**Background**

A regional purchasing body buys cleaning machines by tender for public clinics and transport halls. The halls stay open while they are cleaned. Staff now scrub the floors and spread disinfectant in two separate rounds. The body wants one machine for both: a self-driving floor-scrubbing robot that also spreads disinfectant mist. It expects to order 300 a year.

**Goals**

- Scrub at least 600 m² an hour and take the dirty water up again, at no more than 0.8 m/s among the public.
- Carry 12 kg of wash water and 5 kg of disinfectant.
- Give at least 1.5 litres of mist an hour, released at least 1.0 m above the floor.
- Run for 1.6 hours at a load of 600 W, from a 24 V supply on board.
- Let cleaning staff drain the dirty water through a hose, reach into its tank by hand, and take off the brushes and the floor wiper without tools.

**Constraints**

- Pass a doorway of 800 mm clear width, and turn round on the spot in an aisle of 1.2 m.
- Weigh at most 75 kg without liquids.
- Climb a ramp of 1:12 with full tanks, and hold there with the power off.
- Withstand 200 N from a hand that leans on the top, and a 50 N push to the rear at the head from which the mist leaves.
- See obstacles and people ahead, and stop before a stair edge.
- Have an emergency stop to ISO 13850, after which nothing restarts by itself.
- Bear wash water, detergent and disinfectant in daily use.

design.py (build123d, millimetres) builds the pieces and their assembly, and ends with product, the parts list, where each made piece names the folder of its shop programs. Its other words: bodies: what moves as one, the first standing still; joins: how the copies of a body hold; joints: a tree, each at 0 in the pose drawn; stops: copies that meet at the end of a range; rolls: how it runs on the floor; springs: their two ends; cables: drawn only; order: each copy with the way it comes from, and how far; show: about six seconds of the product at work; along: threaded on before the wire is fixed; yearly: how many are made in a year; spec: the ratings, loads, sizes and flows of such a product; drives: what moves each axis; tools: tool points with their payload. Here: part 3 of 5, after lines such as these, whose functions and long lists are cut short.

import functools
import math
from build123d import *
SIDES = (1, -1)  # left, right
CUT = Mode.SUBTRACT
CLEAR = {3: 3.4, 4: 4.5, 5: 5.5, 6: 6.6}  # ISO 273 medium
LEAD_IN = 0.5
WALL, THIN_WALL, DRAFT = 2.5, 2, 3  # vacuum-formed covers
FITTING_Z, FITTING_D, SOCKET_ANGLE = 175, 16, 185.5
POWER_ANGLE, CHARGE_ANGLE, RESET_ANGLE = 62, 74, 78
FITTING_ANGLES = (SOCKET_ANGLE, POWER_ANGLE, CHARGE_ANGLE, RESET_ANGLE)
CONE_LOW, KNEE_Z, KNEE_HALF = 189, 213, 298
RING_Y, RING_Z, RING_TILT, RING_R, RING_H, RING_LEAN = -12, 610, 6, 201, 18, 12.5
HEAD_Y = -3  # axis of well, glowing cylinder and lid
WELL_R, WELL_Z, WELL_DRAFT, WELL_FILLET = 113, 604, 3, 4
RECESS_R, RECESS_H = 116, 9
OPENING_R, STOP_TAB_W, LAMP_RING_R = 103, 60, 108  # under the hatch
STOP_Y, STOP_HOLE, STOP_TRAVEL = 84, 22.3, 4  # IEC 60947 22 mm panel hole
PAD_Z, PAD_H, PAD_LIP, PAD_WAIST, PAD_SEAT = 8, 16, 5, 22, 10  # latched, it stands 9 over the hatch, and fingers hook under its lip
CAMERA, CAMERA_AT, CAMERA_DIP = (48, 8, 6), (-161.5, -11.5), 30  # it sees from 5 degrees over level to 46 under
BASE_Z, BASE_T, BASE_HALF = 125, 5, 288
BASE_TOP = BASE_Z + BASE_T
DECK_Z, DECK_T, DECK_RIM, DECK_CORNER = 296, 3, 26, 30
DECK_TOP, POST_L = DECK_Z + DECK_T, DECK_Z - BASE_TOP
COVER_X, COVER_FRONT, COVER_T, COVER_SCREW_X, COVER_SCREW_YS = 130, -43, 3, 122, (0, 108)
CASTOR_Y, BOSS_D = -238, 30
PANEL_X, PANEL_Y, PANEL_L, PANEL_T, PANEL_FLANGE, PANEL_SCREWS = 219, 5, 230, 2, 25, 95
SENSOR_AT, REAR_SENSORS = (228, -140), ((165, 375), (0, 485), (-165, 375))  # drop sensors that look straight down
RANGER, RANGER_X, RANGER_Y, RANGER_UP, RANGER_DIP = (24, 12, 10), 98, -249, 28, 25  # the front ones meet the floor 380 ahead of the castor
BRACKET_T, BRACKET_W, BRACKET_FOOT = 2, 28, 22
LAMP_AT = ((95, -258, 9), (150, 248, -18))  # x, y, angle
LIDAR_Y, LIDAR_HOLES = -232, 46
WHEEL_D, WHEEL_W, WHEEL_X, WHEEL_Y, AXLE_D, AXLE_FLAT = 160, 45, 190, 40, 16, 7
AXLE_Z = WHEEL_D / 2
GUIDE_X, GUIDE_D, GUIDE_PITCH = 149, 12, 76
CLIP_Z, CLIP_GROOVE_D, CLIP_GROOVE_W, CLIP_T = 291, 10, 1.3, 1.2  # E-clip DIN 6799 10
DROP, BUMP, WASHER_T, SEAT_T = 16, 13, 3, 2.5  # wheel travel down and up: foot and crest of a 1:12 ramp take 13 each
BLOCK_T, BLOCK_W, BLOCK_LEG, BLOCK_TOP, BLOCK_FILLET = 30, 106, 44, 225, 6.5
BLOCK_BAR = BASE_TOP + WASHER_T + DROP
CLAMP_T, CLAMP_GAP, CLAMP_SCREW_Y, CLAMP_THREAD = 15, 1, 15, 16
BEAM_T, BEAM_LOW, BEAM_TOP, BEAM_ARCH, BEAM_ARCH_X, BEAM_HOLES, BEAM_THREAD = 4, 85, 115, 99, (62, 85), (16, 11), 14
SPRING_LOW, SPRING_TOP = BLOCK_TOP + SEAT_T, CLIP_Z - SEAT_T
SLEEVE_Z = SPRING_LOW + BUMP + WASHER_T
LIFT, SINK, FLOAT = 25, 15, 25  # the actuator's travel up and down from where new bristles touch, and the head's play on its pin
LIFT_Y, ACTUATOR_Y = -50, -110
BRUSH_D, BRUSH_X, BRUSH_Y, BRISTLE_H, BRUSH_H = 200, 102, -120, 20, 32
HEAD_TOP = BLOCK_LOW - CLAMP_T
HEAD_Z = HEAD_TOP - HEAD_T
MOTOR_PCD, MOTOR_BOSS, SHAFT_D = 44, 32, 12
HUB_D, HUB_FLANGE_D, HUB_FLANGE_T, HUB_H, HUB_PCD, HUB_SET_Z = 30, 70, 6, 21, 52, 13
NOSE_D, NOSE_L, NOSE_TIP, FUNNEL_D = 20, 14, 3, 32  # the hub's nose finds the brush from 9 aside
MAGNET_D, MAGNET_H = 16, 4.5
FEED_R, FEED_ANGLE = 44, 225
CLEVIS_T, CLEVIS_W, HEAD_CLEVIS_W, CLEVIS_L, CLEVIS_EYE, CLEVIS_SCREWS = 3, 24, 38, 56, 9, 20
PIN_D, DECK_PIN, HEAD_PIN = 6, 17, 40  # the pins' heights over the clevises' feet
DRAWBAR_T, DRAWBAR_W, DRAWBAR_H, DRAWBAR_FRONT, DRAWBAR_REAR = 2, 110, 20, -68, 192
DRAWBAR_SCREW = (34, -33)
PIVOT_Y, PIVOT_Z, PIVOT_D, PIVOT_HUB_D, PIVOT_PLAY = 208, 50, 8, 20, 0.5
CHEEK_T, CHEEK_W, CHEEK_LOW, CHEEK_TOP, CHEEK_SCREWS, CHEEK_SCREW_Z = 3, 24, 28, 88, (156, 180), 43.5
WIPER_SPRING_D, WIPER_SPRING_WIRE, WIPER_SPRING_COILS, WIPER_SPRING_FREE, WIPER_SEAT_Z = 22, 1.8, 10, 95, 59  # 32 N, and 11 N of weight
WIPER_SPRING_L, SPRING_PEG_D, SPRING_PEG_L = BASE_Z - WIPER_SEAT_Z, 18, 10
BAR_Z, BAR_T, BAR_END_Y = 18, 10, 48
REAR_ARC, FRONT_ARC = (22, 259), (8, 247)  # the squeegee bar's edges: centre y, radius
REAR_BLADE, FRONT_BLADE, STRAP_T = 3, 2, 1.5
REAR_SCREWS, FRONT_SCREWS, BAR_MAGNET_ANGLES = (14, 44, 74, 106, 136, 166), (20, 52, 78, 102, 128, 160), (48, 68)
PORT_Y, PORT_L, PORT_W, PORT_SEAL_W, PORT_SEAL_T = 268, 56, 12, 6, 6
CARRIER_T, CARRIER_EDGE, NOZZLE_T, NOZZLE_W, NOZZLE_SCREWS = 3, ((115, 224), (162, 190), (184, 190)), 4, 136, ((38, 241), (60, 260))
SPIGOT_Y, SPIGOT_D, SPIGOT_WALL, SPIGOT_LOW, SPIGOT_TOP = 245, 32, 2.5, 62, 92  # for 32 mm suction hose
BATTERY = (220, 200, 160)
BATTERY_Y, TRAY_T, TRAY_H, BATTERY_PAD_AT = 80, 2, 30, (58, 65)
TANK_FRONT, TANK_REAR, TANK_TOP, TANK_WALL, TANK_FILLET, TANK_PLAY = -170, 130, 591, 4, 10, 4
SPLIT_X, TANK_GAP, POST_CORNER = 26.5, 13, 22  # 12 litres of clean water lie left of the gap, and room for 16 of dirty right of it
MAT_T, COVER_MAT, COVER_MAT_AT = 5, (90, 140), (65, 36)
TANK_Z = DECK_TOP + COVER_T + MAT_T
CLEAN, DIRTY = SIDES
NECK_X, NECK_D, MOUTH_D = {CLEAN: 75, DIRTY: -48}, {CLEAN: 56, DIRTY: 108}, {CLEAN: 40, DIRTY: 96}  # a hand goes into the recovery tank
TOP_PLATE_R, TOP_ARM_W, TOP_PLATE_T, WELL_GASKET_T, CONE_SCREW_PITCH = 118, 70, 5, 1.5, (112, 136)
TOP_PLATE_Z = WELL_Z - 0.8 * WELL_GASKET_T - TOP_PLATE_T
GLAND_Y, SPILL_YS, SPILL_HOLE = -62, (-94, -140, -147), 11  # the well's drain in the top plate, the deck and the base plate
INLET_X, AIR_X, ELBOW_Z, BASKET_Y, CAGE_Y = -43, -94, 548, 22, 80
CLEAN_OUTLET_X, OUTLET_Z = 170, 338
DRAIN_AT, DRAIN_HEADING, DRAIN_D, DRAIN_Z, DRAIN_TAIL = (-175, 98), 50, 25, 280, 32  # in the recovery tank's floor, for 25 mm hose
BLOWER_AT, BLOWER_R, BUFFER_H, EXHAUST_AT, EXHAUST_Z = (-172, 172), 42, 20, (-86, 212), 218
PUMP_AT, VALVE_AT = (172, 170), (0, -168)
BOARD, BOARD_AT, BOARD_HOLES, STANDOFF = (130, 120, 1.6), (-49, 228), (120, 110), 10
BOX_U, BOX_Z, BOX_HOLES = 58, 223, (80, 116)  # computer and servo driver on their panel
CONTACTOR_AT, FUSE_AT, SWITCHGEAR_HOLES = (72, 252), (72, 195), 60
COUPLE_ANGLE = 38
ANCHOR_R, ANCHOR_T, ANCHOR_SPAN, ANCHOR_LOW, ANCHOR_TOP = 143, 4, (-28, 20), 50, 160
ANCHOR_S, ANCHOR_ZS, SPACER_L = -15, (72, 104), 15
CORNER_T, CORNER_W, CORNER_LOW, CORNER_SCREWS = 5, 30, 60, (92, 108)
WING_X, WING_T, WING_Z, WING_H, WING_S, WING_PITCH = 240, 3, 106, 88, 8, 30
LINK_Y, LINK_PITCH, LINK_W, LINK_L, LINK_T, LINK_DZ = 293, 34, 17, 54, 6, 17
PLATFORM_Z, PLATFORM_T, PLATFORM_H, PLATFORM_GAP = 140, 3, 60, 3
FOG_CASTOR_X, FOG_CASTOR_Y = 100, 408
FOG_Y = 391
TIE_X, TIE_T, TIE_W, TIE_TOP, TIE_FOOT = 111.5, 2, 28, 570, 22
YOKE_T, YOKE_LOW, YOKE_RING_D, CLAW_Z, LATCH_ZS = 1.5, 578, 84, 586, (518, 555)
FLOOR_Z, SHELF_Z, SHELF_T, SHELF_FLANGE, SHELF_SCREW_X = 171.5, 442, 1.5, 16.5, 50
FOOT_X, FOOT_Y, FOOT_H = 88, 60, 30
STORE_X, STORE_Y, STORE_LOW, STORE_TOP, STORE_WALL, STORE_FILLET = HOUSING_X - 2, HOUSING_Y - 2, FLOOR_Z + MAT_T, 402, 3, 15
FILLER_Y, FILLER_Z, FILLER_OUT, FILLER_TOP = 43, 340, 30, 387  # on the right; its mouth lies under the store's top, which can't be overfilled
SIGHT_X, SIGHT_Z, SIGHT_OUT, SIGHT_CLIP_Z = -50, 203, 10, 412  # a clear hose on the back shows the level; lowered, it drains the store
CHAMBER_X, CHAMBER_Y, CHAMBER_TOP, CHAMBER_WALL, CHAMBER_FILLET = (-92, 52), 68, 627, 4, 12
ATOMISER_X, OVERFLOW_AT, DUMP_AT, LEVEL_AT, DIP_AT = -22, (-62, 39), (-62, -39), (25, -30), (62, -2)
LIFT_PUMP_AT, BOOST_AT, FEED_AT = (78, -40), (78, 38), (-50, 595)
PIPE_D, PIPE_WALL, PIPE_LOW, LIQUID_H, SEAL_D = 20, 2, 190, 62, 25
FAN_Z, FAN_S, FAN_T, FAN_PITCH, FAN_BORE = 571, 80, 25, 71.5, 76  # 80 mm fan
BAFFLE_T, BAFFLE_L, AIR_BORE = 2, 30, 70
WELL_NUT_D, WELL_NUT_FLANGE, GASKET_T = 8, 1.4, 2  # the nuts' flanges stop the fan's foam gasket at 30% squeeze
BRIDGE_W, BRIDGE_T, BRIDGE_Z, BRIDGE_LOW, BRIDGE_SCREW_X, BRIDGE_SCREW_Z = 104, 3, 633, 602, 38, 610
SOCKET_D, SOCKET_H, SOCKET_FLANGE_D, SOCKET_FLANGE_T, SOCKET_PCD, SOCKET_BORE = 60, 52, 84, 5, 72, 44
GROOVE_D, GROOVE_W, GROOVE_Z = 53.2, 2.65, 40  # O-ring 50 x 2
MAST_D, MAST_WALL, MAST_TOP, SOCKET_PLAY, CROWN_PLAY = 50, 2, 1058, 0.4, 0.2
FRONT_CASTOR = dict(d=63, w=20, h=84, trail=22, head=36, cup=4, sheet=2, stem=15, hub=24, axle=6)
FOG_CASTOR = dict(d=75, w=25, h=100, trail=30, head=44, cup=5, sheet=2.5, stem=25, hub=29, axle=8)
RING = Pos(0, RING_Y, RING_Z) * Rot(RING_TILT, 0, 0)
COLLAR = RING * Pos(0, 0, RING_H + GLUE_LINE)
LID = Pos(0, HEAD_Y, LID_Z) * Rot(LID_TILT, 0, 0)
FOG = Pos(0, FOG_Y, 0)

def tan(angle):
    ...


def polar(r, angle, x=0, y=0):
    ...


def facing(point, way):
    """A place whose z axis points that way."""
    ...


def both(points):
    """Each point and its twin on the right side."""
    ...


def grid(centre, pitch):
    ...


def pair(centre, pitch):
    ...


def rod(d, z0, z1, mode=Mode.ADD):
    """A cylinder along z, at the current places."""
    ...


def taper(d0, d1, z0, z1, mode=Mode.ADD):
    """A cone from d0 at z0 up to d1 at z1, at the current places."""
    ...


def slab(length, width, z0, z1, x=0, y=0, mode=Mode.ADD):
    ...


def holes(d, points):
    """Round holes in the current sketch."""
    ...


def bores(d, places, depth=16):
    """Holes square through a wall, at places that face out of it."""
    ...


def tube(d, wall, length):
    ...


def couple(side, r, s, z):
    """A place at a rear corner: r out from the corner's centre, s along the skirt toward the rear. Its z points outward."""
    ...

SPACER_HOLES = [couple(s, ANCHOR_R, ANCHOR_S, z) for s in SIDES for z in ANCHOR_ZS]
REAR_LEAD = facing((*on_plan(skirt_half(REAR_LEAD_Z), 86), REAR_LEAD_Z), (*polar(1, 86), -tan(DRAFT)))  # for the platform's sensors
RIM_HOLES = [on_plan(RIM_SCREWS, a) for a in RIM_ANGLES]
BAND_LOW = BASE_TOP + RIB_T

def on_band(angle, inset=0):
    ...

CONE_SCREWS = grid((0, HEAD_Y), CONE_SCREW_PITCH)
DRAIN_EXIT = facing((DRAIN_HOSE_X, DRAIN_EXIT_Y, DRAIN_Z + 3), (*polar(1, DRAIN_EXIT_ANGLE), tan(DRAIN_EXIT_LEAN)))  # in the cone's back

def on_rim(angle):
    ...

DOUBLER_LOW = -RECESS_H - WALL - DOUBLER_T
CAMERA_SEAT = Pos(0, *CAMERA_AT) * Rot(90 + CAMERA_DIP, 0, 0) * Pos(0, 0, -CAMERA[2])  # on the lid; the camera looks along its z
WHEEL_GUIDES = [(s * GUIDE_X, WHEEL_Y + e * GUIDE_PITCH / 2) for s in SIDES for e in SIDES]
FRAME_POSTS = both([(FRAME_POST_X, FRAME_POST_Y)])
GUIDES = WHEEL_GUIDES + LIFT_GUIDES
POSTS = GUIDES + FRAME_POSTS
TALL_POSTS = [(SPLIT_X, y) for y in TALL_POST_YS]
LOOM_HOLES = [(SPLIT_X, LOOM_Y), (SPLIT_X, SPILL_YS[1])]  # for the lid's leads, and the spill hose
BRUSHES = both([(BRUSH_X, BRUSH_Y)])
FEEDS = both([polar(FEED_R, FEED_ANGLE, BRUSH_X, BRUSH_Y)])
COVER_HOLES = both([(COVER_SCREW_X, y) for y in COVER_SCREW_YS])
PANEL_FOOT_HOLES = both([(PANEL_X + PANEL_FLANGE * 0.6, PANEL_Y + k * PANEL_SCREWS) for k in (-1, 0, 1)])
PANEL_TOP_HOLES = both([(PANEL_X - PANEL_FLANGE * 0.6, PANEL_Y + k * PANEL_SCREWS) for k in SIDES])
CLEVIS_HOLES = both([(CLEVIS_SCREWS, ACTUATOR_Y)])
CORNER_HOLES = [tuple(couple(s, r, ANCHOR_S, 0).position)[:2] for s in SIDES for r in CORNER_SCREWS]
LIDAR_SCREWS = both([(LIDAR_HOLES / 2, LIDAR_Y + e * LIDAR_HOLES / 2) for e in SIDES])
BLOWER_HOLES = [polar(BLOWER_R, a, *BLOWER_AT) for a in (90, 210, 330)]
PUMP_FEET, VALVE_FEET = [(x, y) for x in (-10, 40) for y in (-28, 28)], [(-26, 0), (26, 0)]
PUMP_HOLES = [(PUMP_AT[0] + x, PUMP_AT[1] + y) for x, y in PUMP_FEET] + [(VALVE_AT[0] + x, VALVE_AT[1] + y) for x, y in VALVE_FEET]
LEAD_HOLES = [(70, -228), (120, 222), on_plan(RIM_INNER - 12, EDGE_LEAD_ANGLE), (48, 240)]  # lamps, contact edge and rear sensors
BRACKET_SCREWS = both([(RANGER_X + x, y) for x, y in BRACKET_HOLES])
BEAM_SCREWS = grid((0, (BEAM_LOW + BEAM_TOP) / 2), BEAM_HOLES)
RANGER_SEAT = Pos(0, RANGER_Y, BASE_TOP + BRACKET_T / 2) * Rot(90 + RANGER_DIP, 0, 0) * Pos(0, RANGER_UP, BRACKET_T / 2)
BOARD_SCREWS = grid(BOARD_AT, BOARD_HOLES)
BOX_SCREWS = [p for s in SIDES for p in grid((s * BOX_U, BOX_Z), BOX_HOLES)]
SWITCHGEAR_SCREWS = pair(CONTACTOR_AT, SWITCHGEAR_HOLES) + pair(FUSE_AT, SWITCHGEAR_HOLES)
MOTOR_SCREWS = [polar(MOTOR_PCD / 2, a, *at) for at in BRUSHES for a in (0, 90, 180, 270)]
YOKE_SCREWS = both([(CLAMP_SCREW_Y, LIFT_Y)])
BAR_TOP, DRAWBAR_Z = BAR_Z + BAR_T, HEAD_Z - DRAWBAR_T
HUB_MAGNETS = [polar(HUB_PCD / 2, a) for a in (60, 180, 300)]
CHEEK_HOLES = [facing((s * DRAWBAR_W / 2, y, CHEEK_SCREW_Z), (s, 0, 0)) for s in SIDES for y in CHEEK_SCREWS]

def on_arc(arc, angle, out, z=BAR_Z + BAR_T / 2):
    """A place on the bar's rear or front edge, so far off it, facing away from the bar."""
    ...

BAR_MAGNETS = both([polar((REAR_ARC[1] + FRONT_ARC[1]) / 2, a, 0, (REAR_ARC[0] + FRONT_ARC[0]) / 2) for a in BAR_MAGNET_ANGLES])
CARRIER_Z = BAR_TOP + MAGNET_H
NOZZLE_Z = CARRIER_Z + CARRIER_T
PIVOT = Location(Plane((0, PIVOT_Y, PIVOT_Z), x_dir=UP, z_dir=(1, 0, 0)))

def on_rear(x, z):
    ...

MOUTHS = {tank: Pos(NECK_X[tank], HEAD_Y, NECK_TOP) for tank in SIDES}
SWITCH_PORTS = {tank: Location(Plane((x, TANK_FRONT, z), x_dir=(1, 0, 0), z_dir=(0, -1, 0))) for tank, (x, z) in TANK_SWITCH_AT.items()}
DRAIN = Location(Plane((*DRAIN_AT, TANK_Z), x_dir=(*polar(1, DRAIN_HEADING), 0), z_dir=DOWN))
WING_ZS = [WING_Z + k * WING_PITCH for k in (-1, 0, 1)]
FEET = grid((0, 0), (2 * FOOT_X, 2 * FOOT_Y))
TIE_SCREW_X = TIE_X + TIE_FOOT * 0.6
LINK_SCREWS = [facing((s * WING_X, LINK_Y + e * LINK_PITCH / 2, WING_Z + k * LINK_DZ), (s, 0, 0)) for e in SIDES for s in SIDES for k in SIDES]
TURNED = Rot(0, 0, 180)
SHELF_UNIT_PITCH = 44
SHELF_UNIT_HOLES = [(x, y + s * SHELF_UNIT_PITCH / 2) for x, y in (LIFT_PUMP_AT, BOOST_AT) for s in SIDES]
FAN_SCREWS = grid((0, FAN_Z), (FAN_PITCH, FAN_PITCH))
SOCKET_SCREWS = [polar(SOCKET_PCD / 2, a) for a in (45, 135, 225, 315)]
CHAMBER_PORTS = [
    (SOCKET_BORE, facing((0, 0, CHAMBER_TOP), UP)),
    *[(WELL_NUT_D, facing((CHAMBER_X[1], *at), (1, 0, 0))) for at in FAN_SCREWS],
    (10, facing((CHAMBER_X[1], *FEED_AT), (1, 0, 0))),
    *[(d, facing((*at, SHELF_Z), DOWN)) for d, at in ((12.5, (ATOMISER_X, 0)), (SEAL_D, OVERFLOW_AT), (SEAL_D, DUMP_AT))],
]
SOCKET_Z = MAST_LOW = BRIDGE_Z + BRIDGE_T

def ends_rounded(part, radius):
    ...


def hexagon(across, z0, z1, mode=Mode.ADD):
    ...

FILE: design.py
def make_lock_nut(d):
    across, body, high = {4: (7, 3.2, 5), 5: (8, 4.7, 6.2), 6: (10, 5.2, 7)}[d]
    with BuildPart() as nut:
        hexagon(across, 0, body)
        rod(0.94 * across, body, high)
        rod(d, 0, high, CUT)
    return nut.part


def make_well_nut():
    """Its screw draws it up into a bulge behind the wall, which seals the hole"""
    with BuildPart() as nut:
        rod(11, 0, WELL_NUT_FLANGE)
        rod(WELL_NUT_D, -10, 0)
        rod(4, -10, WELL_NUT_FLANGE, CUT)
    return nut.part


def make_washer(bore, outside, thick):
    return tube(outside, (outside - bore) / 2, thick)


MOTOR_H = 145


def make_brush_motor():
    with BuildPart() as motor:
        rod(60, 0, 52)
        rod(57, 52, MOTOR_H)
        chamfer(motor.edges().filter_by(GeomType.CIRCLE).group_by(Axis.Z)[-1], 2)
        rod(MOTOR_BOSS, -2.5, 0)
        rod(SHAFT_D + 0.1, -3, 10, CUT)
        with PolarLocations(MOTOR_PCD / 2, 4):
            rod(5, 0, 10, CUT)
        rod(12, MOTOR_H, MOTOR_H + 6)
    return motor.part


def make_brush_shaft():
    with BuildPart() as shaft:
        rod(SHAFT_D - 0.03, -32, 10)
        chamfer(shaft.edges().sort_by(Axis.Z)[0], 0.5)
        slab(SHAFT_D, SHAFT_D, -32, -7, x=SHAFT_D - 1, mode=CUT)
    return shaft.part


def make_pot_magnet():
    with BuildPart() as magnet:
        rod(MAGNET_D, 0, MAGNET_H)
        chamfer(magnet.edges().sort_by(Axis.Z)[-1], LEAD_IN)
        rod(4, -6, 0)
    return magnet.part


def make_brush_plate():
    with BuildPart() as plate:
        rod(HUB_FLANGE_D, BRUSH_H - MAGNET_H - 2, BRUSH_H - MAGNET_H)
        rod(FUNNEL_D - 4, 0, BRUSH_H, CUT)
    return plate.part


def make_brush():
    """Pulls off its hub by hand once the head is raised. Its groove catches the wash water."""
    with BuildPart() as brush:
        rod(BRUSH_D - 4, BRISTLE_H, BRUSH_H)
        rod(2 * FEED_R + 12, BRUSH_H - 4, BRUSH_H, CUT)
        rod(2 * FEED_R - 12, BRUSH_H - 4, BRUSH_H)
        rod(NOSE_D + 0.4, BRISTLE_H, BRUSH_H, CUT)
        taper(NOSE_D + 0.4, FUNNEL_D, BRUSH_H - 5, BRUSH_H, CUT)
        add(make_brush_plate(), mode=CUT)
        with Locations(*HUB_MAGNETS):
            rod(MAGNET_D + 1, BRUSH_H - MAGNET_H, BRUSH_H, CUT)
            taper(MAGNET_D + 1, MAGNET_D + 3.5, BRUSH_H - 1.25, BRUSH_H, CUT)
        with PolarLocations(FEED_R, 6):
            rod(8, BRISTLE_H, BRUSH_H, CUT)
        for r, count in ((BRUSH_D / 2 - 9, 26), (BRUSH_D / 2 - 31, 20)):
            with PolarLocations(r, count):
                with Locations((0, 0, BRISTLE_H / 2)):
                    Cone(9, 5, BRISTLE_H)
    return brush.part


ACTUATOR_PINS = (HEAD_TOP + HEAD_PIN, DECK_Z - DECK_PIN)
ACTUATOR_L = ACTUATOR_PINS[1] - ACTUATOR_PINS[0]
CROSS = facing((0, 0, 0), (0, 1, 0))


def make_actuator():
    """Hangs from its rear eye at the origin; the motor lies beside the tube."""
    end = LIFT + 22 - ACTUATOR_L
    with BuildPart() as body:
        with BuildSketch(Plane.XY.offset(-44)):
            with Locations((19, 0)):
                SlotCenterToCenter(38, 44)
        extrude(amount=30)
        slab(20, CLEVIS_W - 1, -15, 0)
        with Locations(CROSS):
            Cylinder(10, CLEVIS_W - 1)
            Cylinder(3.1, CLEVIS_W, mode=CUT)
        rod(33, end, -44)
        rod(36, end, end + 14)
        with Locations((38, 0)):
            rod(34, -102, -44)
        rod(20.2, end, -60, CUT)
    return body.part


def make_actuator_rod():
    with BuildPart() as ram:
        rod(20, -ACTUATOR_L - 10, -60 - LIFT)
        chamfer(ram.edges().sort_by(Axis.Z)[0], 2)
        bores(6.2, [Pos(0, 0, -ACTUATOR_L) * CROSS], 30)
    return ram.part


def barb(d, length, bore):
    """A hose tail from z = 0 upward."""
    rod(d, 0, length)
    rod(bore, 0, length, CUT)


def make_feed_barb():
    with BuildPart() as fitting:
        rod(10, -6, 0)
        hexagon(12, 0, 5)
        rod(6.5, 5, 20)
        rod(4.5, -6, 20, CUT)
    return fitting.part


def make_weld_barb(spigot, tail, strainer=0):
    """Spin-welded into a tank's wall by its flange."""
    with BuildPart() as fitting:
        rod(spigot, -6, 0)
        rod(spigot + 8, 0, 3)
        rod(tail, 3, 20)
        if strainer:
            rod(spigot - 2.5, -6 - strainer, -6)
        rod(tail - 2, -6 - strainer, 20, CUT)
    return fitting.part


ELBOW_OUT, ELBOW_DOWN = 24, 42


def elbow(d, back, out, tail, mode=Mode.ADD):
    """Runs up z to its knee, and on along x."""
    rod(d, -back, out, mode)
    with Locations((0, 0, out)):
        Sphere(d / 2 + 1, mode=mode)
    with Locations(facing((0, 0, out), (1, 0, 0))):
        rod(d, 0, tail, mode)


def push_in(hole, wall, flange):
    """The flange, the tight neck and the barb of a soft fitting in a tank's wall."""
    rod(flange, 0, 3)
    rod(hole + 0.6, -wall - 4, 0)
    rod(hole + 2, -wall - 4, -wall)


def make_hose_elbow(reach):
    """Its tube reaches so far into the tank."""
    with BuildPart() as fitting:
        elbow(SPIGOT_D, reach, ELBOW_OUT, ELBOW_DOWN)
        push_in(SPIGOT_D, TANK_WALL, SPIGOT_D + 10)
        elbow(SPIGOT_D - 5, reach, ELBOW_OUT, ELBOW_DOWN, CUT)
    return fitting.part


BASKET_D, CAGE_D, SOCKET_L = 60, 50, 10


def hanging_cup(d, depth):
    """Closed above, slotted below. A socket in its side, along y, pushes onto an elbow's tube."""
    with BuildPart() as cup:
        rod(d, -depth, 22)
        with Locations(CROSS):
            rod(SPIGOT_D + 5, 0, d / 2 + SOCKET_L)
            rod(SPIGOT_D - 0.2, 0, d / 2 + SOCKET_L, CUT)
        rod(d - 4, 2 - depth, 20, CUT)
        with PolarLocations(d / 2, 18):
            slab(8, 3, 6 - depth, -24, mode=CUT)
    return cup.part


def make_debris_basket():
    """Its hood turns the dirty stream down. It pulls off, and comes out through the mouth."""
    return hanging_cup(BASKET_D, 60)


def make_float_cage():
    """Hangs upright: rising water lifts its ball onto the seat."""
    return hanging_cup(CAGE_D, 85)


def make_tank_switch():
    with BuildPart() as switch:
        hexagon(22, 0, 5)
        rod(PIPE_D, -14, 0)
        slab(16, 16, -70, -24)
        rod(9, -24, -14)
    return switch.part


def make_drain_elbow():
    """Spin-welded under the tank, flush with its floor."""
    out = TANK_Z - DRAIN_Z
    with BuildPart() as fitting:
        elbow(DRAIN_D, 0, out, DRAIN_TAIL)
        rod(DRAIN_D + 5, -TANK_WALL, 0)
        rod(DRAIN_D + 13, 0, 3)
        elbow(DRAIN_D - 3, TANK_WALL, out, DRAIN_TAIL, CUT)
    return fitting.part


CUFF_D, CUFF_L = 34, 60


def make_drain_cuff():
    """The drain hose's end, with its plug in."""
    with BuildPart() as cuff:
        rod(CUFF_D, -CUFF_L / 2, CUFF_L / 2)
        rod(CUFF_D + 6, CUFF_L / 2 - 10, CUFF_L / 2)
        slab(CUFF_D - 6, 5, CUFF_L / 2, CUFF_L / 2 + 14)
        rod(DRAIN_D + 5.5, -CUFF_L / 2, 0, CUT)
        rod(DRAIN_D, 0, CUFF_L / 2 - 10, CUT)
    return cuff.part


def make_pipe_clip(d, out, width, screw=0):
    """Stands on z = 0, and grips a pipe along x whose axis lies so far out."""
    with BuildPart() as clip:
        slab(width, d * 0.6 + 4, 0, out)
        with Locations(facing((0, 0, out), (1, 0, 0))):
            Cylinder(d / 2 + 2, width)
            Cylinder(d / 2, width, mode=CUT)
        slab(width, 0.85 * d, out, out + d, mode=CUT)
        if screw:
            rod(screw, 0, out, CUT)
            rod(2 * screw, 4, out, CUT)
    return clip.part


def make_filler():
    up, mouth, wall = FILLER_TOP - FILLER_Z, MOUTH_D[CLEAN], 2.5
    riser = facing((0, 0, FILLER_OUT), (1, 0, 0))
    with BuildPart() as filler:
        push_in(SPIGOT_D, STORE_WALL, SPIGOT_D + 10)
        for inset, top, mode in ((0, up, Mode.ADD), (wall, up - TANK_WALL, CUT)):
            elbow(SPIGOT_D - 2 * inset, STORE_WALL + 4, FILLER_OUT, up - 26, mode)
            with Locations(riser):
                taper(SPIGOT_D - 2 * inset, mouth + 8 - 2 * inset, up - 26, up - 16, mode)
                rod(mouth + 8 - 2 * inset, up - 16, top, mode)
        with Locations(riser):
            rod(mouth, up - 16, up, CUT)
    return filler.part


def make_sight_elbow():
    with BuildPart() as fitting:
        elbow(6.5, 14, SIGHT_OUT, 20)
        push_in(10, STORE_WALL, 17)
        elbow(4.5, 14, SIGHT_OUT, 20, CUT)
    return fitting.part


def make_tank_cap(mouth, vent=0):
    with BuildPart() as cap:
        rod(mouth + 8, 0, 12)
        ends_rounded(cap, 2)
        rod(mouth + 1, -10, 0)
        rod(mouth + 2, -TANK_WALL - 3, -TANK_WALL - 0.5)  # bead
        rod(mouth - 7, -10, 9, CUT)
        with PolarLocations(mouth / 2 + 8, mouth // 6):
            rod(12, 0, 12, CUT)
        if vent:
            rod(vent, 0, 12, CUT)
    return cap.part


BLOWER_H, BLOWER_Z, EXHAUST_IN = 96, BASE_TOP + BUFFER_H, 31


def make_blower():
    outlet = facing((0, EXHAUST_AT[1] - BLOWER_AT[1], EXHAUST_Z - BLOWER_Z), (1, 0, 0))
    reach = EXHAUST_AT[0] - BLOWER_AT[0] - EXHAUST_IN + 14
    with BuildPart() as blower:
        rod(104, 0, 46)
        rod(116, 46, BLOWER_H)
        fillet(blower.edges().filter_by(GeomType.CIRCLE).group_by(Axis.Z)[-1], 10)
        with Locations(outlet):  # tangential outlet
            rod(SPIGOT_D, 0, reach)
            rod(SPIGOT_D - 5, 10, reach, CUT)
        rod(SPIGOT_D, BLOWER_H, BLOWER_H + 22)
        rod(SPIGOT_D - 5, 60, BLOWER_H + 22, CUT)
        with PolarLocations(BLOWER_R, 3, 90):
            rod(6, 0, 12, CUT)
    return blower.part


def make_exhaust_elbow():
    """Takes the blower's wet air down through the base plate, away from the electrics."""
    with BuildPart() as duct:
        for d, mode in ((SPIGOT_D + 6, Mode.ADD), (SPIGOT_D - 2, CUT)):
            elbow(d, 0, EXHAUST_Z - BASE_Z + 15, EXHAUST_IN, mode)
    return duct.part


def make_blower_mount():
    with BuildPart() as mount:
        rod(20, 0, BUFFER_H)
        rod(6, -13, BUFFER_H + 10)
    return mount.part


def make_fog_foot():
    with BuildPart() as foot:
        rod(20, 0, FOOT_H)
        rod(6, 0, 9, CUT)
        rod(6, FOOT_H - 9, FOOT_H, CUT)
    return foot.part


PUMP_PORTS = ((-32, 12), (-32, -12))


def make_wash_pump():
    with BuildPart() as pump:
        slab(64, 68, 0, 3, x=15)
        bores(CLEAR[4], PUMP_FEET)
        slab(34, 44, 0, 46, x=-32)
        with Locations(facing((0, 0, 22), (1, 0, 0))):
            rod(40, -16, 48)
        with Locations(*[(*at, 46) for at in PUMP_PORTS]):
            barb(6.5, 14, 4)
    return pump.part


VALVE_PORTS = ((0, 8), (-11, -6), (11, -6))


def make_wash_valve():
    with BuildPart() as valve:
        slab(62, 14, 0, 3)
        bores(CLEAR[4], VALVE_FEET)
        slab(38, 28, 0, 40)
        with Locations(*[(*at, 40) for at in VALVE_PORTS]):
            barb(6.5, 14, 4)
    return valve.part


POLE_DOWN = 30


def make_battery():
    with BuildPart() as battery:
        slab(*BATTERY[:2], 0, BATTERY[2])
        fillet(battery.edges(), 4)
        with Locations(*[facing((s * 30, BATTERY[1] / 2, BATTERY[2] - POLE_DOWN), (0, 1, 0)) for s in SIDES]):
            rod(16, 0, 8)
    return battery.part


def flanged_box(size, pitch, hole_points, fins=0):
    with BuildPart() as box:
        slab(*pitch, 0, 2)
        bores(CLEAR[4], hole_points)
        slab(size[0], size[1], 0, size[2])
        if fins:
            with GridLocations(size[0] / fins, 0, fins - 1, 1):
                slab(4, size[1], size[2] - 5, size[2], mode=CUT)
    return box.part


def make_computer():
    return flanged_box((100, 100, 34), (100, 128), grid((0, 0), BOX_HOLES), 10)


def make_servo_driver():
    return flanged_box((100, 97, 31), (100, 128), grid((0, 0), BOX_HOLES), 5)


def make_contactor():
    return flanged_box((44, 44, 34), (72, 20), pair((0, 0), SWITCHGEAR_HOLES))


def make_fuse_holder():
    return flanged_box((46, 24, 22), (72, 16), pair((0, 0), SWITCHGEAR_HOLES))


def make_standoff():
    with BuildPart() as standoff:
        hexagon(5.5, 0, STANDOFF)
        rod(3, -5, 0)
        rod(3, STANDOFF - 6, STANDOFF, CUT)
    return standoff.part


def make_lidar():
    with BuildPart() as lidar:
        slab(60, 60, 0, 20)
        fillet(lidar.edges().filter_by(Axis.Z), 6)
        rod(58, 20, 50)
        fillet(lidar.edges().group_by(Axis.Z)[-1], 4)
        with GridLocations(LIDAR_HOLES, LIDAR_HOLES, 2, 2):
            rod(3, 0, 8, CUT)
    return lidar.part


def make_drop_sensor():
    with BuildPart() as sensor:
        rod(12, -22, 0)
        hexagon(17, 0, 4)
        rod(10, 4, 12)
    return sensor.part


def make_range_sensor():
    with BuildPart() as sensor:
        slab(*RANGER[:2], 0, RANGER[2])
        fillet(sensor.edges().filter_by(Axis.Z), 2)
        with Locations(*pair((0, 0), 9)):
            rod(6, RANGER[2] - 1, RANGER[2], CUT)
    return sensor.part


def make_floor_lamp():
    with BuildPart() as lamp:
        slab(110, 12, -8, 0)
        fillet(lamp.edges().filter_by(Axis.X).group_by(Axis.Z)[0], 4)
    return lamp.part


def make_lamp_ring():
    return tube(2 * LAMP_RING_R + 8, 8, 3)


def make_camera():
    with BuildPart() as camera:
        slab(*CAMERA[:2], 0, CAMERA[2] - 1)
        with Locations(*[(x, 0) for x in (-16, 0, 16)]):
            rod(6, 0, CAMERA[2])
    return camera.part


def make_stop_switch():
    with BuildPart() as switch:
        rod(28, 0, 2)
        rod(22, -16, 0)
        slab(15, 15, -42, -16)
        rod(16.2, -STOP_TRAVEL - 4, 2, CUT)
    return switch.part


def make_stop_plunger():
    with BuildPart() as plunger:
        rod(16, -4, PAD_Z + PAD_SEAT)
    return plunger.part


def make_panel_nut(thread):
    return tube(thread + 6, 3, 4)


def make_band_fitting(bore):
    with BuildPart() as fitting:
        rod(FITTING_D + 3, 0, 2)
        rod(FITTING_D, -18, 0)
        rod(12, 2 - bore, 2, CUT)
    return fitting.part


def make_fog_plug():
    """A right-angle plug; its lead leaves along y."""
    with BuildPart() as plug:
        slab(5, 12, 16, 47)  # release tab
        fillet(plug.edges().filter_by(Axis.X).group_by(Axis.Z)[-1], 4)
        rod(22, 2, 16)
        rod(12, -8, 2)
        with Locations((0, 0, 22)):
            Cone(11, 6, 12)
        with Locations(Pos(0, 0, 11) * Rot(-90, 0, 0)):
            rod(11, 0, 24)
    return plug.part


def make_grommet(hole, sheet, bore=0):
    with BuildPart() as grommet:
        rod(hole + 4, 0, 2)
        rod(hole, -sheet, 0)
        rod(hole + 1.6, -sheet - 2, -sheet)
        if bore:
            rod(bore, -sheet - 2, 2, CUT)
    return grommet.part


def make_lead_gland():
    with BuildPart() as gland:
        rod(21.2, 5.5, 25)
        chamfer(gland.edges().group_by(Axis.Z)[-1], 3)
        hexagon(19, 0, 3.5)
        rod(16, -8, 0)
        rod(15.2, 0, 5.5)
        rod(7, -8, 25, CUT)
    return gland.part


GLAND_WAYS = [polar(3, a) for a in (90, 210, 330)]


def make_well_gland():
    with BuildPart() as gland:
        rod(24, 0, 27)
        chamfer(gland.edges().group_by(Axis.Z)[-1], 3)
        hexagon(25, 1, 6.5)
        rod(20, -8, 0)
        rod(14, -8, 10, CUT)
        with Locations(*GLAND_WAYS):
            rod(3.6, 10, 27, CUT)
    return gland.part


def make_atomiser_gasket():
    return tube(30, 9, GASKET_T)


def make_pipe_seal():
    with BuildPart() as seal:
        rod(SEAL_D + 5, -3, 0)
        rod(SEAL_D + 0.4, 0, CHAMBER_WALL + 3)
        rod(PIPE_D - 0.5, -3, CHAMBER_WALL + 3, CUT)
    return seal.part


def make_atomiser():
    with BuildPart() as atomiser:
        slab(100, 46, 0, 24)
        fillet(atomiser.edges().filter_by(Axis.Z), 12)
        with GridLocations(23, 0, 4, 1):
            rod(20, 20, 24, CUT)
        rod(12, -16, 0)
    return atomiser.part


def make_dump_valve():
    with BuildPart() as valve:
        rod(PIPE_D, 0, 10)
        rod(26, -30, 0)
        rod(8, -48, -30)
        rod(5, -48, 10, CUT)
    return valve.part


def make_level_switch():
    with BuildPart() as switch:
        hexagon(22, 0, 5)
        rod(PIPE_D, -12, 0)
        rod(7, -216, 0)
        rod(18, -210, -190)
    return switch.part


def shelf_unit(width, length, height, ports=()):
    with BuildPart() as unit:
        slab(14, SHELF_UNIT_PITCH + 9, 0, 2)
        bores(CLEAR[3], [(0, s * SHELF_UNIT_PITCH / 2) for s in SIDES])
        slab(width, length, 0, height)
        fillet(unit.edges().filter_by(Axis.Z).group_by(SortBy.LENGTH)[-1], 5)
        if ports:
            with Locations(*[(*at, height) for at in ports]):
                barb(4.5, 10, 3)
    return unit.part


LIFT_PUMP_H, LIFT_PUMP_PORTS = 44, ((10, -10), (0, 0))


def make_lift_pump():
    return shelf_unit(32, 32, LIFT_PUMP_H, LIFT_PUMP_PORTS)


def make_atomiser_supply():
    return shelf_unit(40, 34, 76)


def make_fan_frame():
    with BuildPart() as frame:
        with BuildSketch():
            RectangleRounded(FAN_S, FAN_S, 4)
            holes(FAN_BORE, [(0, 0)])
            holes(4.3, grid((0, 0), (FAN_PITCH, FAN_PITCH)))
        extrude(amount=FAN_T)
        rod(35, 0, 3)
        slab(FAN_S, 4, 0, 3)
        slab(4, FAN_S, 0, 3)
        rod(4, 3, 12)
    return frame.part


def make_fan_rotor():
    with BuildPart() as rotor:
        rod(35, 3.4, FAN_T - 0.5)
        with PolarLocations(26, 7):
            with Locations((0, 0, FAN_T / 2 + 1.5)):
                Box(21, 20, 1.2, rotation=(45, 0, 0))
        rod(4.1, 3, 12.2, CUT)
    return rotor.part


def make_latch():
    """Stands on the tie strap; its y is up, and its claw hooks into the yoke strap."""
    with BuildPart() as latch:
        slab(40, 85, 0, 16, y=CLAW_Z + 4 - 85 / 2)
        fillet(latch.edges().filter_by(Axis.Z) + latch.edges().group_by(Axis.Z)[-1], 4)
        slab(30, 42, 12, 16, y=LATCH_ZS[0] + 4, mode=CUT)
        slab(14, 4, -2.8, 1, y=CLAW_Z + 2)
        with Locations(*[(0, z) for z in LATCH_ZS]):
            rod(CLEAR[4], 0, 3, CUT)
            rod(9, 3, 16, CUT)
    return latch.part


def make_o_ring():
    with BuildPart() as ring:
        Torus(MAST_D / 2 + 1, 1)
    return ring.part


BUTTON_HEADS = {3: (5.7, 1.65, 2), 4: (7.6, 2.2, 2.5), 5: (9.5, 2.75, 3), 6: (10.5, 3.3, 4)}  # ISO 7380: across, high, key
PAN_HEADS = {3.5: (6.6, 2.9)}

def domed_screw(d, length, across, high, key, tip):
    with BuildPart() as screw:
        with BuildSketch(Plane.XZ):
            with BuildLine():
                Polyline((0.2 * across, high), (0, high), (0, -length), (d / 2 - tip[0], -length), (d / 2, tip[1] - length), (d / 2, 0), (across / 2, 0), (across / 2, 0.2 * high))
                ThreePointArc((across / 2, 0.2 * high), (0.38 * across, 0.7 * high), (0.2 * across, high))
            make_face()
        revolve()
        hexagon(key, 0.35 * high, high, CUT)
    return screw.part


@functools.cache
def make_button_screw(d, length):
    return domed_screw(d, length, *BUTTON_HEADS[d], (0.1 * d, 0.1 * d))


@functools.cache
def make_tapping_screw(d, length):
    return domed_screw(d, length, *PAN_HEADS[d], 2, (0.4 * d, 0.8 * d))


PIN_YS = (HEAD_CLEVIS_W / 2 + CLEVIS_T, CLEVIS_W / 2 + CLEVIS_T)
PIVOT_X = DRAWBAR_W / 2 + CHEEK_T + 0.6


def make_clevis_pin(d, grip, groove):
    with BuildPart() as pin:
        rod(d, -grip - 4, 0)
        chamfer(pin.edges().sort_by(Axis.Z)[0], 0.6)
        rod(d + 4, 0, 2)
        rod(d, -grip - 1, -grip - 0.25, CUT)
        rod(groove, -grip - 1, -grip - 0.25)
    return pin.part


def make_e_clip(groove, outside, thick):
    with BuildPart() as clip:
        rod(outside, 0, thick)
        rod(groove, 0, thick, CUT)
        slab(outside, 0.84 * groove, 0, thick, x=outside / 2, mode=CUT)
    return clip.part


@functools.cache
def make_set_screw(length):
    with BuildPart() as screw:
        rod(6, -length, 0)
        chamfer(screw.edges().sort_by(Axis.Z)[0], 0.6)
        hexagon(3, -3.5, 0, CUT)
    return screw.part


@functools.cache
def make_nut(d, across, high):
    with BuildPart() as nut:
        hexagon(across, 0, high)
        rod(d, 0, high, CUT)
    return nut.part


def make_spacer():
    return tube(12, 2.8, SPACER_L)


# ---------------------------------------------------------------- where the copies stand

def above(points, z, frame=Pos()):
    return [frame * Pos(x, y, z) for x, y in points]


def below(points, z, frame=Pos()):
    return [frame * Pos(x, y, z) * Rot(180, 0, 0) for x, y in points]


def on_panel(side, points, out=0):
    """Places on a side panel's outer face: x along it, y up."""
    return [Location(Plane((side * (PANEL_X + PANEL_T / 2 + out), PANEL_Y + side * u, z), x_dir=(0, side, 0), z_dir=(side, 0, 0))) for u, z in points]


def on_side(side, x, y, z):
    """A place that faces sideways, with its y up."""
    return Location(Plane((side * x, y, z), x_dir=(0, side, 0), z_dir=(side, 0, 0)))


HERE = [Pos()]
WHEELS = [on_side(s, WHEEL_X, WHEEL_Y, AXLE_Z) for s in SIDES]
CASTORS = [Pos(0, CASTOR_Y, FRONT_CASTOR["h"])]
FOG_CASTORS = above(both([(FOG_CASTOR_X, FOG_CASTOR_Y)]), FOG_CASTOR["h"])
FAN = FOG * on_side(1, CHAMBER_X[1] + WELL_NUT_FLANGE, 0, FAN_Z)
ATOMISER_Z = SHELF_Z + CHAMBER_WALL + 0.8 * GASKET_T
AXLE_CLAMP_Z, BEAM_Y = AXLE_Z - AXLE_FLAT - CLAMP_T, WHEEL_Y + BLOCK_LEG / 2 + BEAM_T
TOP_PLATE_TOP = TOP_PLATE_Z + TOP_PLATE_T
RANGERS = above(both([(RANGER_X, 0)]), 0)
STOP = LID * Pos(0, STOP_Y, -RECESS_H)
SOCKET = Location(Plane(on_band(SOCKET_ANGLE).position, x_dir=(*polar(tan(DRAFT), SOCKET_ANGLE), 1), z_dir=Plane(on_band(SOCKET_ANGLE)).z_dir))
CONE_FRONT = (RING * Pos(0, -RING_R, 0)).position
CONE_SLOPE = (CONE_FRONT - Vector(0, -KNEE_HALF, KNEE_Z)).normalized()
LATCHES = [on_side(s, TIE_X + TIE_T / 2, FOG_Y, 0) for s in SIDES]

PLACES = {
    "Base plate": [Pos(0, 0, BASE_Z)],
    "Front boss": CASTORS, "Front castor head": CASTORS, "Front castor fork": CASTORS, "Front castor wheel": CASTORS,
    "Guide post": above(GUIDES, BASE_TOP),
    "Frame post": above(FRAME_POSTS, BASE_TOP),
    "Post washer": below(GUIDES, BASE_Z) + above(TALL_POSTS[:1], DECK_TOP),
    "Post screw": below(GUIDES, BASE_Z - COVER_T) + below(FRAME_POSTS, BASE_Z),
    "Lower stop washer": above(WHEEL_GUIDES, BASE_TOP),
    "Upper stop washer": above(WHEEL_GUIDES, SLEEVE_Z - WASHER_T),
    "Slide block": [*above(both([(GUIDE_X, WHEEL_Y)]), 0), Pos(0, LIFT_Y, 0) * Rot(0, 0, 90)],
    "Upper bush": above(GUIDES, BLOCK_TOP),
    "Lower bush": below(GUIDES, BLOCK_BAR),
    "Hub motor stator": WHEELS, "Hub motor rotor": WHEELS, "Tyre": WHEELS,
    "Axle clamp": [place * Pos(0, 0, CLAMP_T / 2) * Rot(90, 0, 0) for place in (*above(both([(GUIDE_X, WHEEL_Y)]), AXLE_CLAMP_Z), Pos(0, LIFT_Y, HEAD_TOP) * Rot(0, 0, 90))],
    "Axle screw": below([(s * GUIDE_X, WHEEL_Y + e * CLAMP_SCREW_Y) for s in SIDES for e in SIDES], AXLE_CLAMP_Z),
    "Stop sleeve": above(WHEEL_GUIDES, SLEEVE_Z),
    "Lower spring seat": above(WHEEL_GUIDES, BLOCK_TOP),
    "Wheel spring": above(WHEEL_GUIDES, SPRING_LOW),
    "Upper spring seat": above(WHEEL_GUIDES, SPRING_TOP),
    "Spring clip": above(WHEEL_GUIDES, CLIP_Z),
    "Axle beam": [Pos(0, BEAM_Y, 0) * Rot(90, 0, 0)],
    "Beam screw": [facing((x, BEAM_Y, z), (0, 1, 0)) for x, z in both([(GUIDE_X + x, z) for x, z in BEAM_SCREWS])],
    "Corner bracket": [Pos(couple(s, 0, ANCHOR_S, 0).position) * Rot(0, 0, 90 - s * (90 - COUPLE_ANGLE)) for s in SIDES],
    "Corner screw": below(CORNER_HOLES, BASE_Z - CORNER_T),
    "Battery tray": [Pos(0, BATTERY_Y, BASE_TOP)],
    "Battery": [Pos(0, BATTERY_Y, BASE_TOP + TRAY_T)],
    "Side panel": [Pos(PANEL_X, PANEL_Y, 0), Pos(-PANEL_X, PANEL_Y, 0) * TURNED],
    "Panel screw": above(PANEL_FOOT_HOLES, BASE_TOP + PANEL_T),
    "Standoff": on_panel(1, BOARD_SCREWS),
    "Controller board": on_panel(1, [BOARD_AT], STANDOFF),
    "Board screw": on_panel(1, BOARD_SCREWS, STANDOFF + BOARD[2]),
    "Contactor": on_panel(1, [CONTACTOR_AT]),
    "Fuse holder": on_panel(1, [FUSE_AT]),
    "Computer": on_panel(-1, [(BOX_U, BOX_Z)]),
    "Servo driver": on_panel(-1, [(-BOX_U, BOX_Z)]),
    "Unit nut": [place * Rot(180, 0, 0) for place in on_panel(1, SWITCHGEAR_SCREWS, -PANEL_T) + on_panel(-1, BOX_SCREWS, -PANEL_T)],
    "Unit screw": on_panel(1, SWITCHGEAR_SCREWS, 2) + on_panel(-1, BOX_SCREWS, 2),
    "Lidar": [Pos(0, LIDAR_Y, BASE_TOP)],
    "Lidar screw": below(LIDAR_SCREWS, BASE_Z),
    "Drop sensor": above(both([SENSOR_AT]), BASE_TOP),
    "Sensor bracket": RANGERS,
    "Bracket screw": above(BRACKET_SCREWS, BASE_TOP + BRACKET_T),
    "Range sensor": [place * RANGER_SEAT for place in RANGERS] + below(REAR_SENSORS, PLATFORM_Z - PLATFORM_T),
    "Floor lamp": [Pos(s * x, y, BASE_Z) * Rot(0, 0, s * a) for x, y, a in LAMP_AT for s in SIDES],
    "Blower": above([BLOWER_AT], BLOWER_Z),
    "Exhaust elbow": [Pos(*EXHAUST_AT, BASE_Z - 15) * TURNED],
    "Blower mount": above(BLOWER_HOLES, BASE_TOP),
    "Blower nut": below(BLOWER_HOLES, BASE_Z),
    "Wash pump": above([PUMP_AT], BASE_TOP),
    "Wash valve": above([VALVE_AT], BASE_TOP),
    "Pump screw": above(PUMP_HOLES, BASE_TOP + 3),
    "Brush deck": [Pos(0, 0, HEAD_Z)],
    "Brush motor": above(BRUSHES, HEAD_TOP), "Brush shaft": above(BRUSHES, HEAD_TOP),
    "Motor screw": below(MOTOR_SCREWS, HEAD_Z),
    "Feed barb": above(FEEDS, HEAD_TOP),
    "Brush hub": above(BRUSHES, BRUSH_H),
    "Hub set screw": [facing((x + SHAFT_D / 2 - 1 + 10, y, BRUSH_H + HUB_SET_Z), (1, 0, 0)) for x, y in BRUSHES],
    "Brush magnet": below([(x + u, y + v) for x, y in BRUSHES for u, v in HUB_MAGNETS], BRUSH_H),
    "Brush": above(BRUSHES, 0), "Brush plate": above(BRUSHES, 0),
    "Drawbar": [Pos(0, 0, DRAWBAR_Z)],
    "Drawbar screw": below(both([DRAWBAR_SCREW]), DRAWBAR_Z),
    "Drawbar nut": above(both([DRAWBAR_SCREW]), HEAD_TOP),
    "Yoke screw": below(YOKE_SCREWS, DRAWBAR_Z),
    "Squeegee bar": [Pos(0, 0, BAR_Z)],
    "Rear blade": HERE, "Front blade": HERE, "Rear blade strap": HERE, "Front blade strap": HERE, "Suction nozzle": HERE,
    "Blade screw": [on_arc(REAR_ARC, a, REAR_BLADE + STRAP_T) for a in REAR_SCREWS] + [on_arc(FRONT_ARC, a, FRONT_BLADE + STRAP_T + 0.03) for a in FRONT_SCREWS],
    "Bar magnet": above(BAR_MAGNETS, BAR_TOP),
    "Squeegee carrier": [Pos(0, 0, CARRIER_Z)],
    "Port seal": below([(0, PORT_Y)], CARRIER_Z),
    "Nozzle screw": above(both(NOZZLE_SCREWS), NOZZLE_Z + NOZZLE_T),
    "Drawbar cheek": [on_side(1, x, 0, 0) for x in (DRAWBAR_W / 2, -DRAWBAR_W / 2 - CHEEK_T)],
    "Cheek screw": [place * Pos(0, 0, CHEEK_T) for place in CHEEK_HOLES],
    "Cheek nut": [place * Pos(0, 0, -DRAWBAR_T) * Rot(180, 0, 0) for place in CHEEK_HOLES],
    "Pivot pin": [PIVOT * Pos(0, 0, PIVOT_X)],
    "Pivot clip": [PIVOT * Pos(0, 0, -PIVOT_X - 0.72)],
    "Squeegee spring": above([(0, PIVOT_Y)], WIPER_SEAT_Z),
    "Spring peg": below([(0, PIVOT_Y)], BASE_Z),
    "Peg screw": below([(0, PIVOT_Y)], BASE_Z - SPRING_PEG_L),
    "Head clevis": above([(0, ACTUATOR_Y)], HEAD_TOP),
    "Deck clevis": below([(0, ACTUATOR_Y)], DECK_Z),
    "Clevis nut": above(CLEVIS_HOLES, HEAD_TOP + CLEVIS_T) + below(CLEVIS_HOLES, DECK_Z - CLEVIS_T),
    "Actuator": [Pos(0, ACTUATOR_Y, ACTUATOR_PINS[1])], "Actuator rod": [Pos(0, ACTUATOR_Y, ACTUATOR_PINS[1])],
    **{name: [facing((0, ACTUATOR_Y - y, z), (0, -1, 0))] for name, y, z in zip(("Clevis pin", "Deck pin"), PIN_YS, ACTUATOR_PINS)},
    "Pin clip": [Location(Plane((0, ACTUATOR_Y + y + 0.28, z), x_dir=(1, 0, 0), z_dir=(0, 1, 0))) for y, z in zip(PIN_YS, ACTUATOR_PINS)],
    "Clevis screw": below(CLEVIS_HOLES, HEAD_Z),
    "Deck": [Pos(0, 0, DECK_Z)],
    "Loom grommet": above(LOOM_HOLES, DECK_TOP),
    "Lead grommet": above(LEAD_HOLES, BASE_TOP),
    "Skirt grommet": [REAR_LEAD],
    "Hose grommet": [DRAIN_EXIT],
    "Battery cover": [Pos(0, 0, DECK_TOP)],
    "Cover nut": below(COVER_HOLES, DECK_Z),
    "Cover screw": above(COVER_HOLES, DECK_TOP + COVER_T),
    "Cover mat": above(both([COVER_MAT_AT]), DECK_TOP + COVER_T),
    "Tall post": above(TALL_POSTS, DECK_TOP + COVER_T),
    "Tall post screw": below(TALL_POSTS[:1], DECK_Z) + below(TALL_POSTS[1:], DECK_TOP) + above(TALL_POSTS, TOP_PLATE_TOP),
    "Deck screw": above(POSTS, DECK_TOP),
    "Panel nut": below(PANEL_TOP_HOLES, DECK_Z - PANEL_T),
    "Small deck screw": above(PANEL_TOP_HOLES + CLEVIS_HOLES, DECK_TOP),
    "Tank mat": [Pos(0, 0, DECK_TOP)],
    "Clean tank": HERE, "Recovery tank": HERE,
    "Strainer": [on_rear(CLEAN_OUTLET_X, OUTLET_Z)],
    "Drain elbow": [DRAIN],
    "Inlet elbow": [on_rear(INLET_X, ELBOW_Z)], "Debris basket": [Pos(INLET_X, BASKET_Y, ELBOW_Z)],
    "Float elbow": [on_rear(AIR_X, ELBOW_Z)], "Float cage": [Pos(AIR_X, CAGE_Y, ELBOW_Z)],
    "Switch seal": [place * Rot(180, 0, 0) for place in SWITCH_PORTS.values()],
    "Tank switch": [place * Pos(0, 0, 3) for place in SWITCH_PORTS.values()],
    "Foam pad": below(both([BATTERY_PAD_AT]), DECK_TOP),
    "Top plate": [Pos(0, 0, TOP_PLATE_Z)],
    "Cone nut": below(CONE_SCREWS, TOP_PLATE_Z),
    "Clean neck seal": below([(NECK_X[CLEAN], HEAD_Y)], TOP_PLATE_Z),
    "Recovery neck seal": below([(NECK_X[DIRTY], HEAD_Y)], TOP_PLATE_Z),
    "Well gasket": [Pos(0, 0, TOP_PLATE_TOP)],
    "Well gland": [Pos(SPLIT_X, GLAND_Y, TOP_PLATE_TOP)],
    "Spill barb": below([(SPLIT_X, SPILL_YS[0])], TOP_PLATE_Z),
    "Vented cap": [MOUTHS[CLEAN], FOG * Pos(-STORE_X - FILLER_OUT, FILLER_Y, FILLER_TOP)],
    "Tank cap": [MOUTHS[DIRTY]],
    "Front skirt": HERE, "Rear skirt": HERE, "Contact edge": HERE, "Band": HERE, "Cone": HERE,
    "Front rib": [Pos(0, 0, BASE_TOP)], "Rear rib": [Pos(0, 0, BASE_TOP)],
    "Rim screw": above(RIM_HOLES, BAND_LOW + THIN_WALL),
    "Fog socket": [SOCKET], "Fog plug": [SOCKET],
    "Power button": [on_band(POWER_ANGLE)],
    "Charge socket": [on_band(CHARGE_ANGLE)],
    "Reset button": [on_band(RESET_ANGLE)],
    "Band nut": [on_band(a) * Pos(0, 0, -THIN_WALL - bow) * Rot(180, 0, 0) for a, bow in zip(FITTING_ANGLES, (0.3, 0.6, 0.6, 0.3))],
    "Cone washer": above(CONE_SCREWS, WELL_Z + WALL),
    "Cone screw": above(CONE_SCREWS, WELL_Z + WALL + 2.5),
    "Lamp ring": below([(0, 0)], DOUBLER_LOW, LID),
    "Trim ring": [RING],
    "Triangle": [Location(Plane(CONE_FRONT, x_dir=(1, 0, 0), z_dir=Vector(1, 0, 0).cross(CONE_SLOPE))) * Pos(0, -0.6, 0.05)],
    "Glow cylinder": [Pos(0, HEAD_Y, 0)],
    "Collar": [COLLAR],
    "Camera wedge": [LID], "Camera": [LID * CAMERA_SEAT],
    "Lid": [LID],
    "Lid doubler": above([(0, 0)], DOUBLER_LOW, LID),
    "Camera pane": [LID * on_rim(0) * Pos(0, 0, 0.03)],
    "Stop switch": [STOP], "Stop plunger": [STOP],
    "Stop nut": below([(0, STOP_Y)], DOUBLER_LOW, LID),
    "Stop pad": [LID * Pos(0, 0, PAD_Z - RECESS_H)],
    "Hatch": [LID * Pos(0, 0, -RECESS_H)],
    "Spacer": [place * Pos(0, 0, -SPACER_L) for place in SPACER_HOLES],
    "Anchor plate": [couple(1, ANCHOR_R + ANCHOR_T / 2, 0, 0), couple(-1, ANCHOR_R + ANCHOR_T / 2, 0, 0) * Rot(180, 0, 0)],
    "Anchor screw": [place * Pos(0, 0, ANCHOR_T) for place in SPACER_HOLES],
    "Anchor nut": [place * Rot(180, 0, 0) * Pos(0, 0, SPACER_L + CORNER_T) for place in SPACER_HOLES],
    "Coupling plate": [Pos(0, 0, WING_Z), Pos(0, 0, WING_Z) * Rot(0, 180, 0)],
    "Coupling screw": [couple(s, ANCHOR_R + ANCHOR_T + WING_T, WING_S, z) for s in SIDES for z in WING_ZS],
    "Coupling link": [on_side(s, WING_X + WING_T / 2, LINK_Y, WING_Z + k * LINK_DZ) for s in SIDES for k in SIDES],
    "Tie nut": below(both([(TIE_SCREW_X, FOG_Y)]), PLATFORM_Z - PLATFORM_T),
    "Link nut": [place * Rot(180, 0, 0) * Pos(0, 0, WING_T / 2) for place in LINK_SCREWS],
    "Link screw": [place * Pos(0, 0, WING_T / 2 + LINK_T) for place in LINK_SCREWS],
    "Platform": HERE,
    "Platform brace": [Pos(0, 0, WING_Z - PLATFORM_T / 2)],
    "Fog boss": FOG_CASTORS, "Fog castor head": FOG_CASTORS, "Fog castor fork": FOG_CASTORS, "Fog castor wheel": FOG_CASTORS,
    "Fog foot": above(FEET, PLATFORM_Z, FOG),
    "Foot screw": below(FEET, PLATFORM_Z - PLATFORM_T, FOG) + above(FEET, FLOOR_Z, FOG),
    "Fog shelf": [FOG * Pos(0, 0, z) for z in (FLOOR_Z, SHELF_Z)],
    "Store mat": [FOG * Pos(0, 0, FLOOR_Z)],
    "Fog store": [FOG], "Fog chamber": [FOG], "Fog cap": [FOG], "Yoke strap": [FOG], "Branch hub": [FOG],
    "Level switch": above([LEVEL_AT], STORE_TOP + 3, FOG),
    "Atomiser": above([(ATOMISER_X, 0)], ATOMISER_Z, FOG),
    "Atomiser gasket": above([(ATOMISER_X, 0)], SHELF_Z + CHAMBER_WALL, FOG),
    "Atomiser nut": below([(ATOMISER_X, 0)], SHELF_Z - SHELF_T, FOG),
    "Pipe seal": above([OVERFLOW_AT, DUMP_AT], SHELF_Z, FOG) + below([OVERFLOW_AT, LEVEL_AT], STORE_TOP, FOG),
    "Overflow pipe": above([OVERFLOW_AT], PIPE_LOW, FOG),
    "Dump valve": above([DUMP_AT], SHELF_Z - 3, FOG),
    "Chamber barb": [FOG * on_side(1, CHAMBER_X[1], *FEED_AT)],
    "Lift pump": above([LIFT_PUMP_AT], SHELF_Z, FOG),
    "Atomiser supply": above([BOOST_AT], SHELF_Z, FOG),
    "Shelf nut": below(SHELF_UNIT_HOLES, SHELF_Z - SHELF_T, FOG),
    "Shelf unit screw": above(SHELF_UNIT_HOLES, SHELF_Z + 2, FOG),
    "Baffle": [FAN], "Fan frame": [FAN * Pos(0, 0, BAFFLE_T)], "Fan rotor": [FAN * Pos(0, 0, BAFFLE_T)],
    "Well nut": [FOG * place for d, place in CHAMBER_PORTS if d == WELL_NUT_D],
    "Fan gasket": [FAN * Pos(0, 0, -GASKET_T)],
    "Fan screw": [FAN * Pos(y, z - FAN_Z, BAFFLE_T + FAN_T) for y, z in FAN_SCREWS],
    "Mast bridge": [FOG],
    "Socket nut": below(SOCKET_SCREWS, BRIDGE_Z, FOG),
    "Socket gasket": above([(0, 0)], CHAMBER_TOP, FOG),
    "Mast socket": [FOG * Pos(0, 0, SOCKET_Z)],
    "Socket screw": above(SOCKET_SCREWS, SOCKET_Z + SOCKET_FLANGE_T, FOG),
    "Mast seal": [FOG * Pos(0, 0, SOCKET_Z + GROOVE_Z + GROOVE_W / 2)],
    "Housing shell": [FOG], "Rear housing shell": [FOG * TURNED],
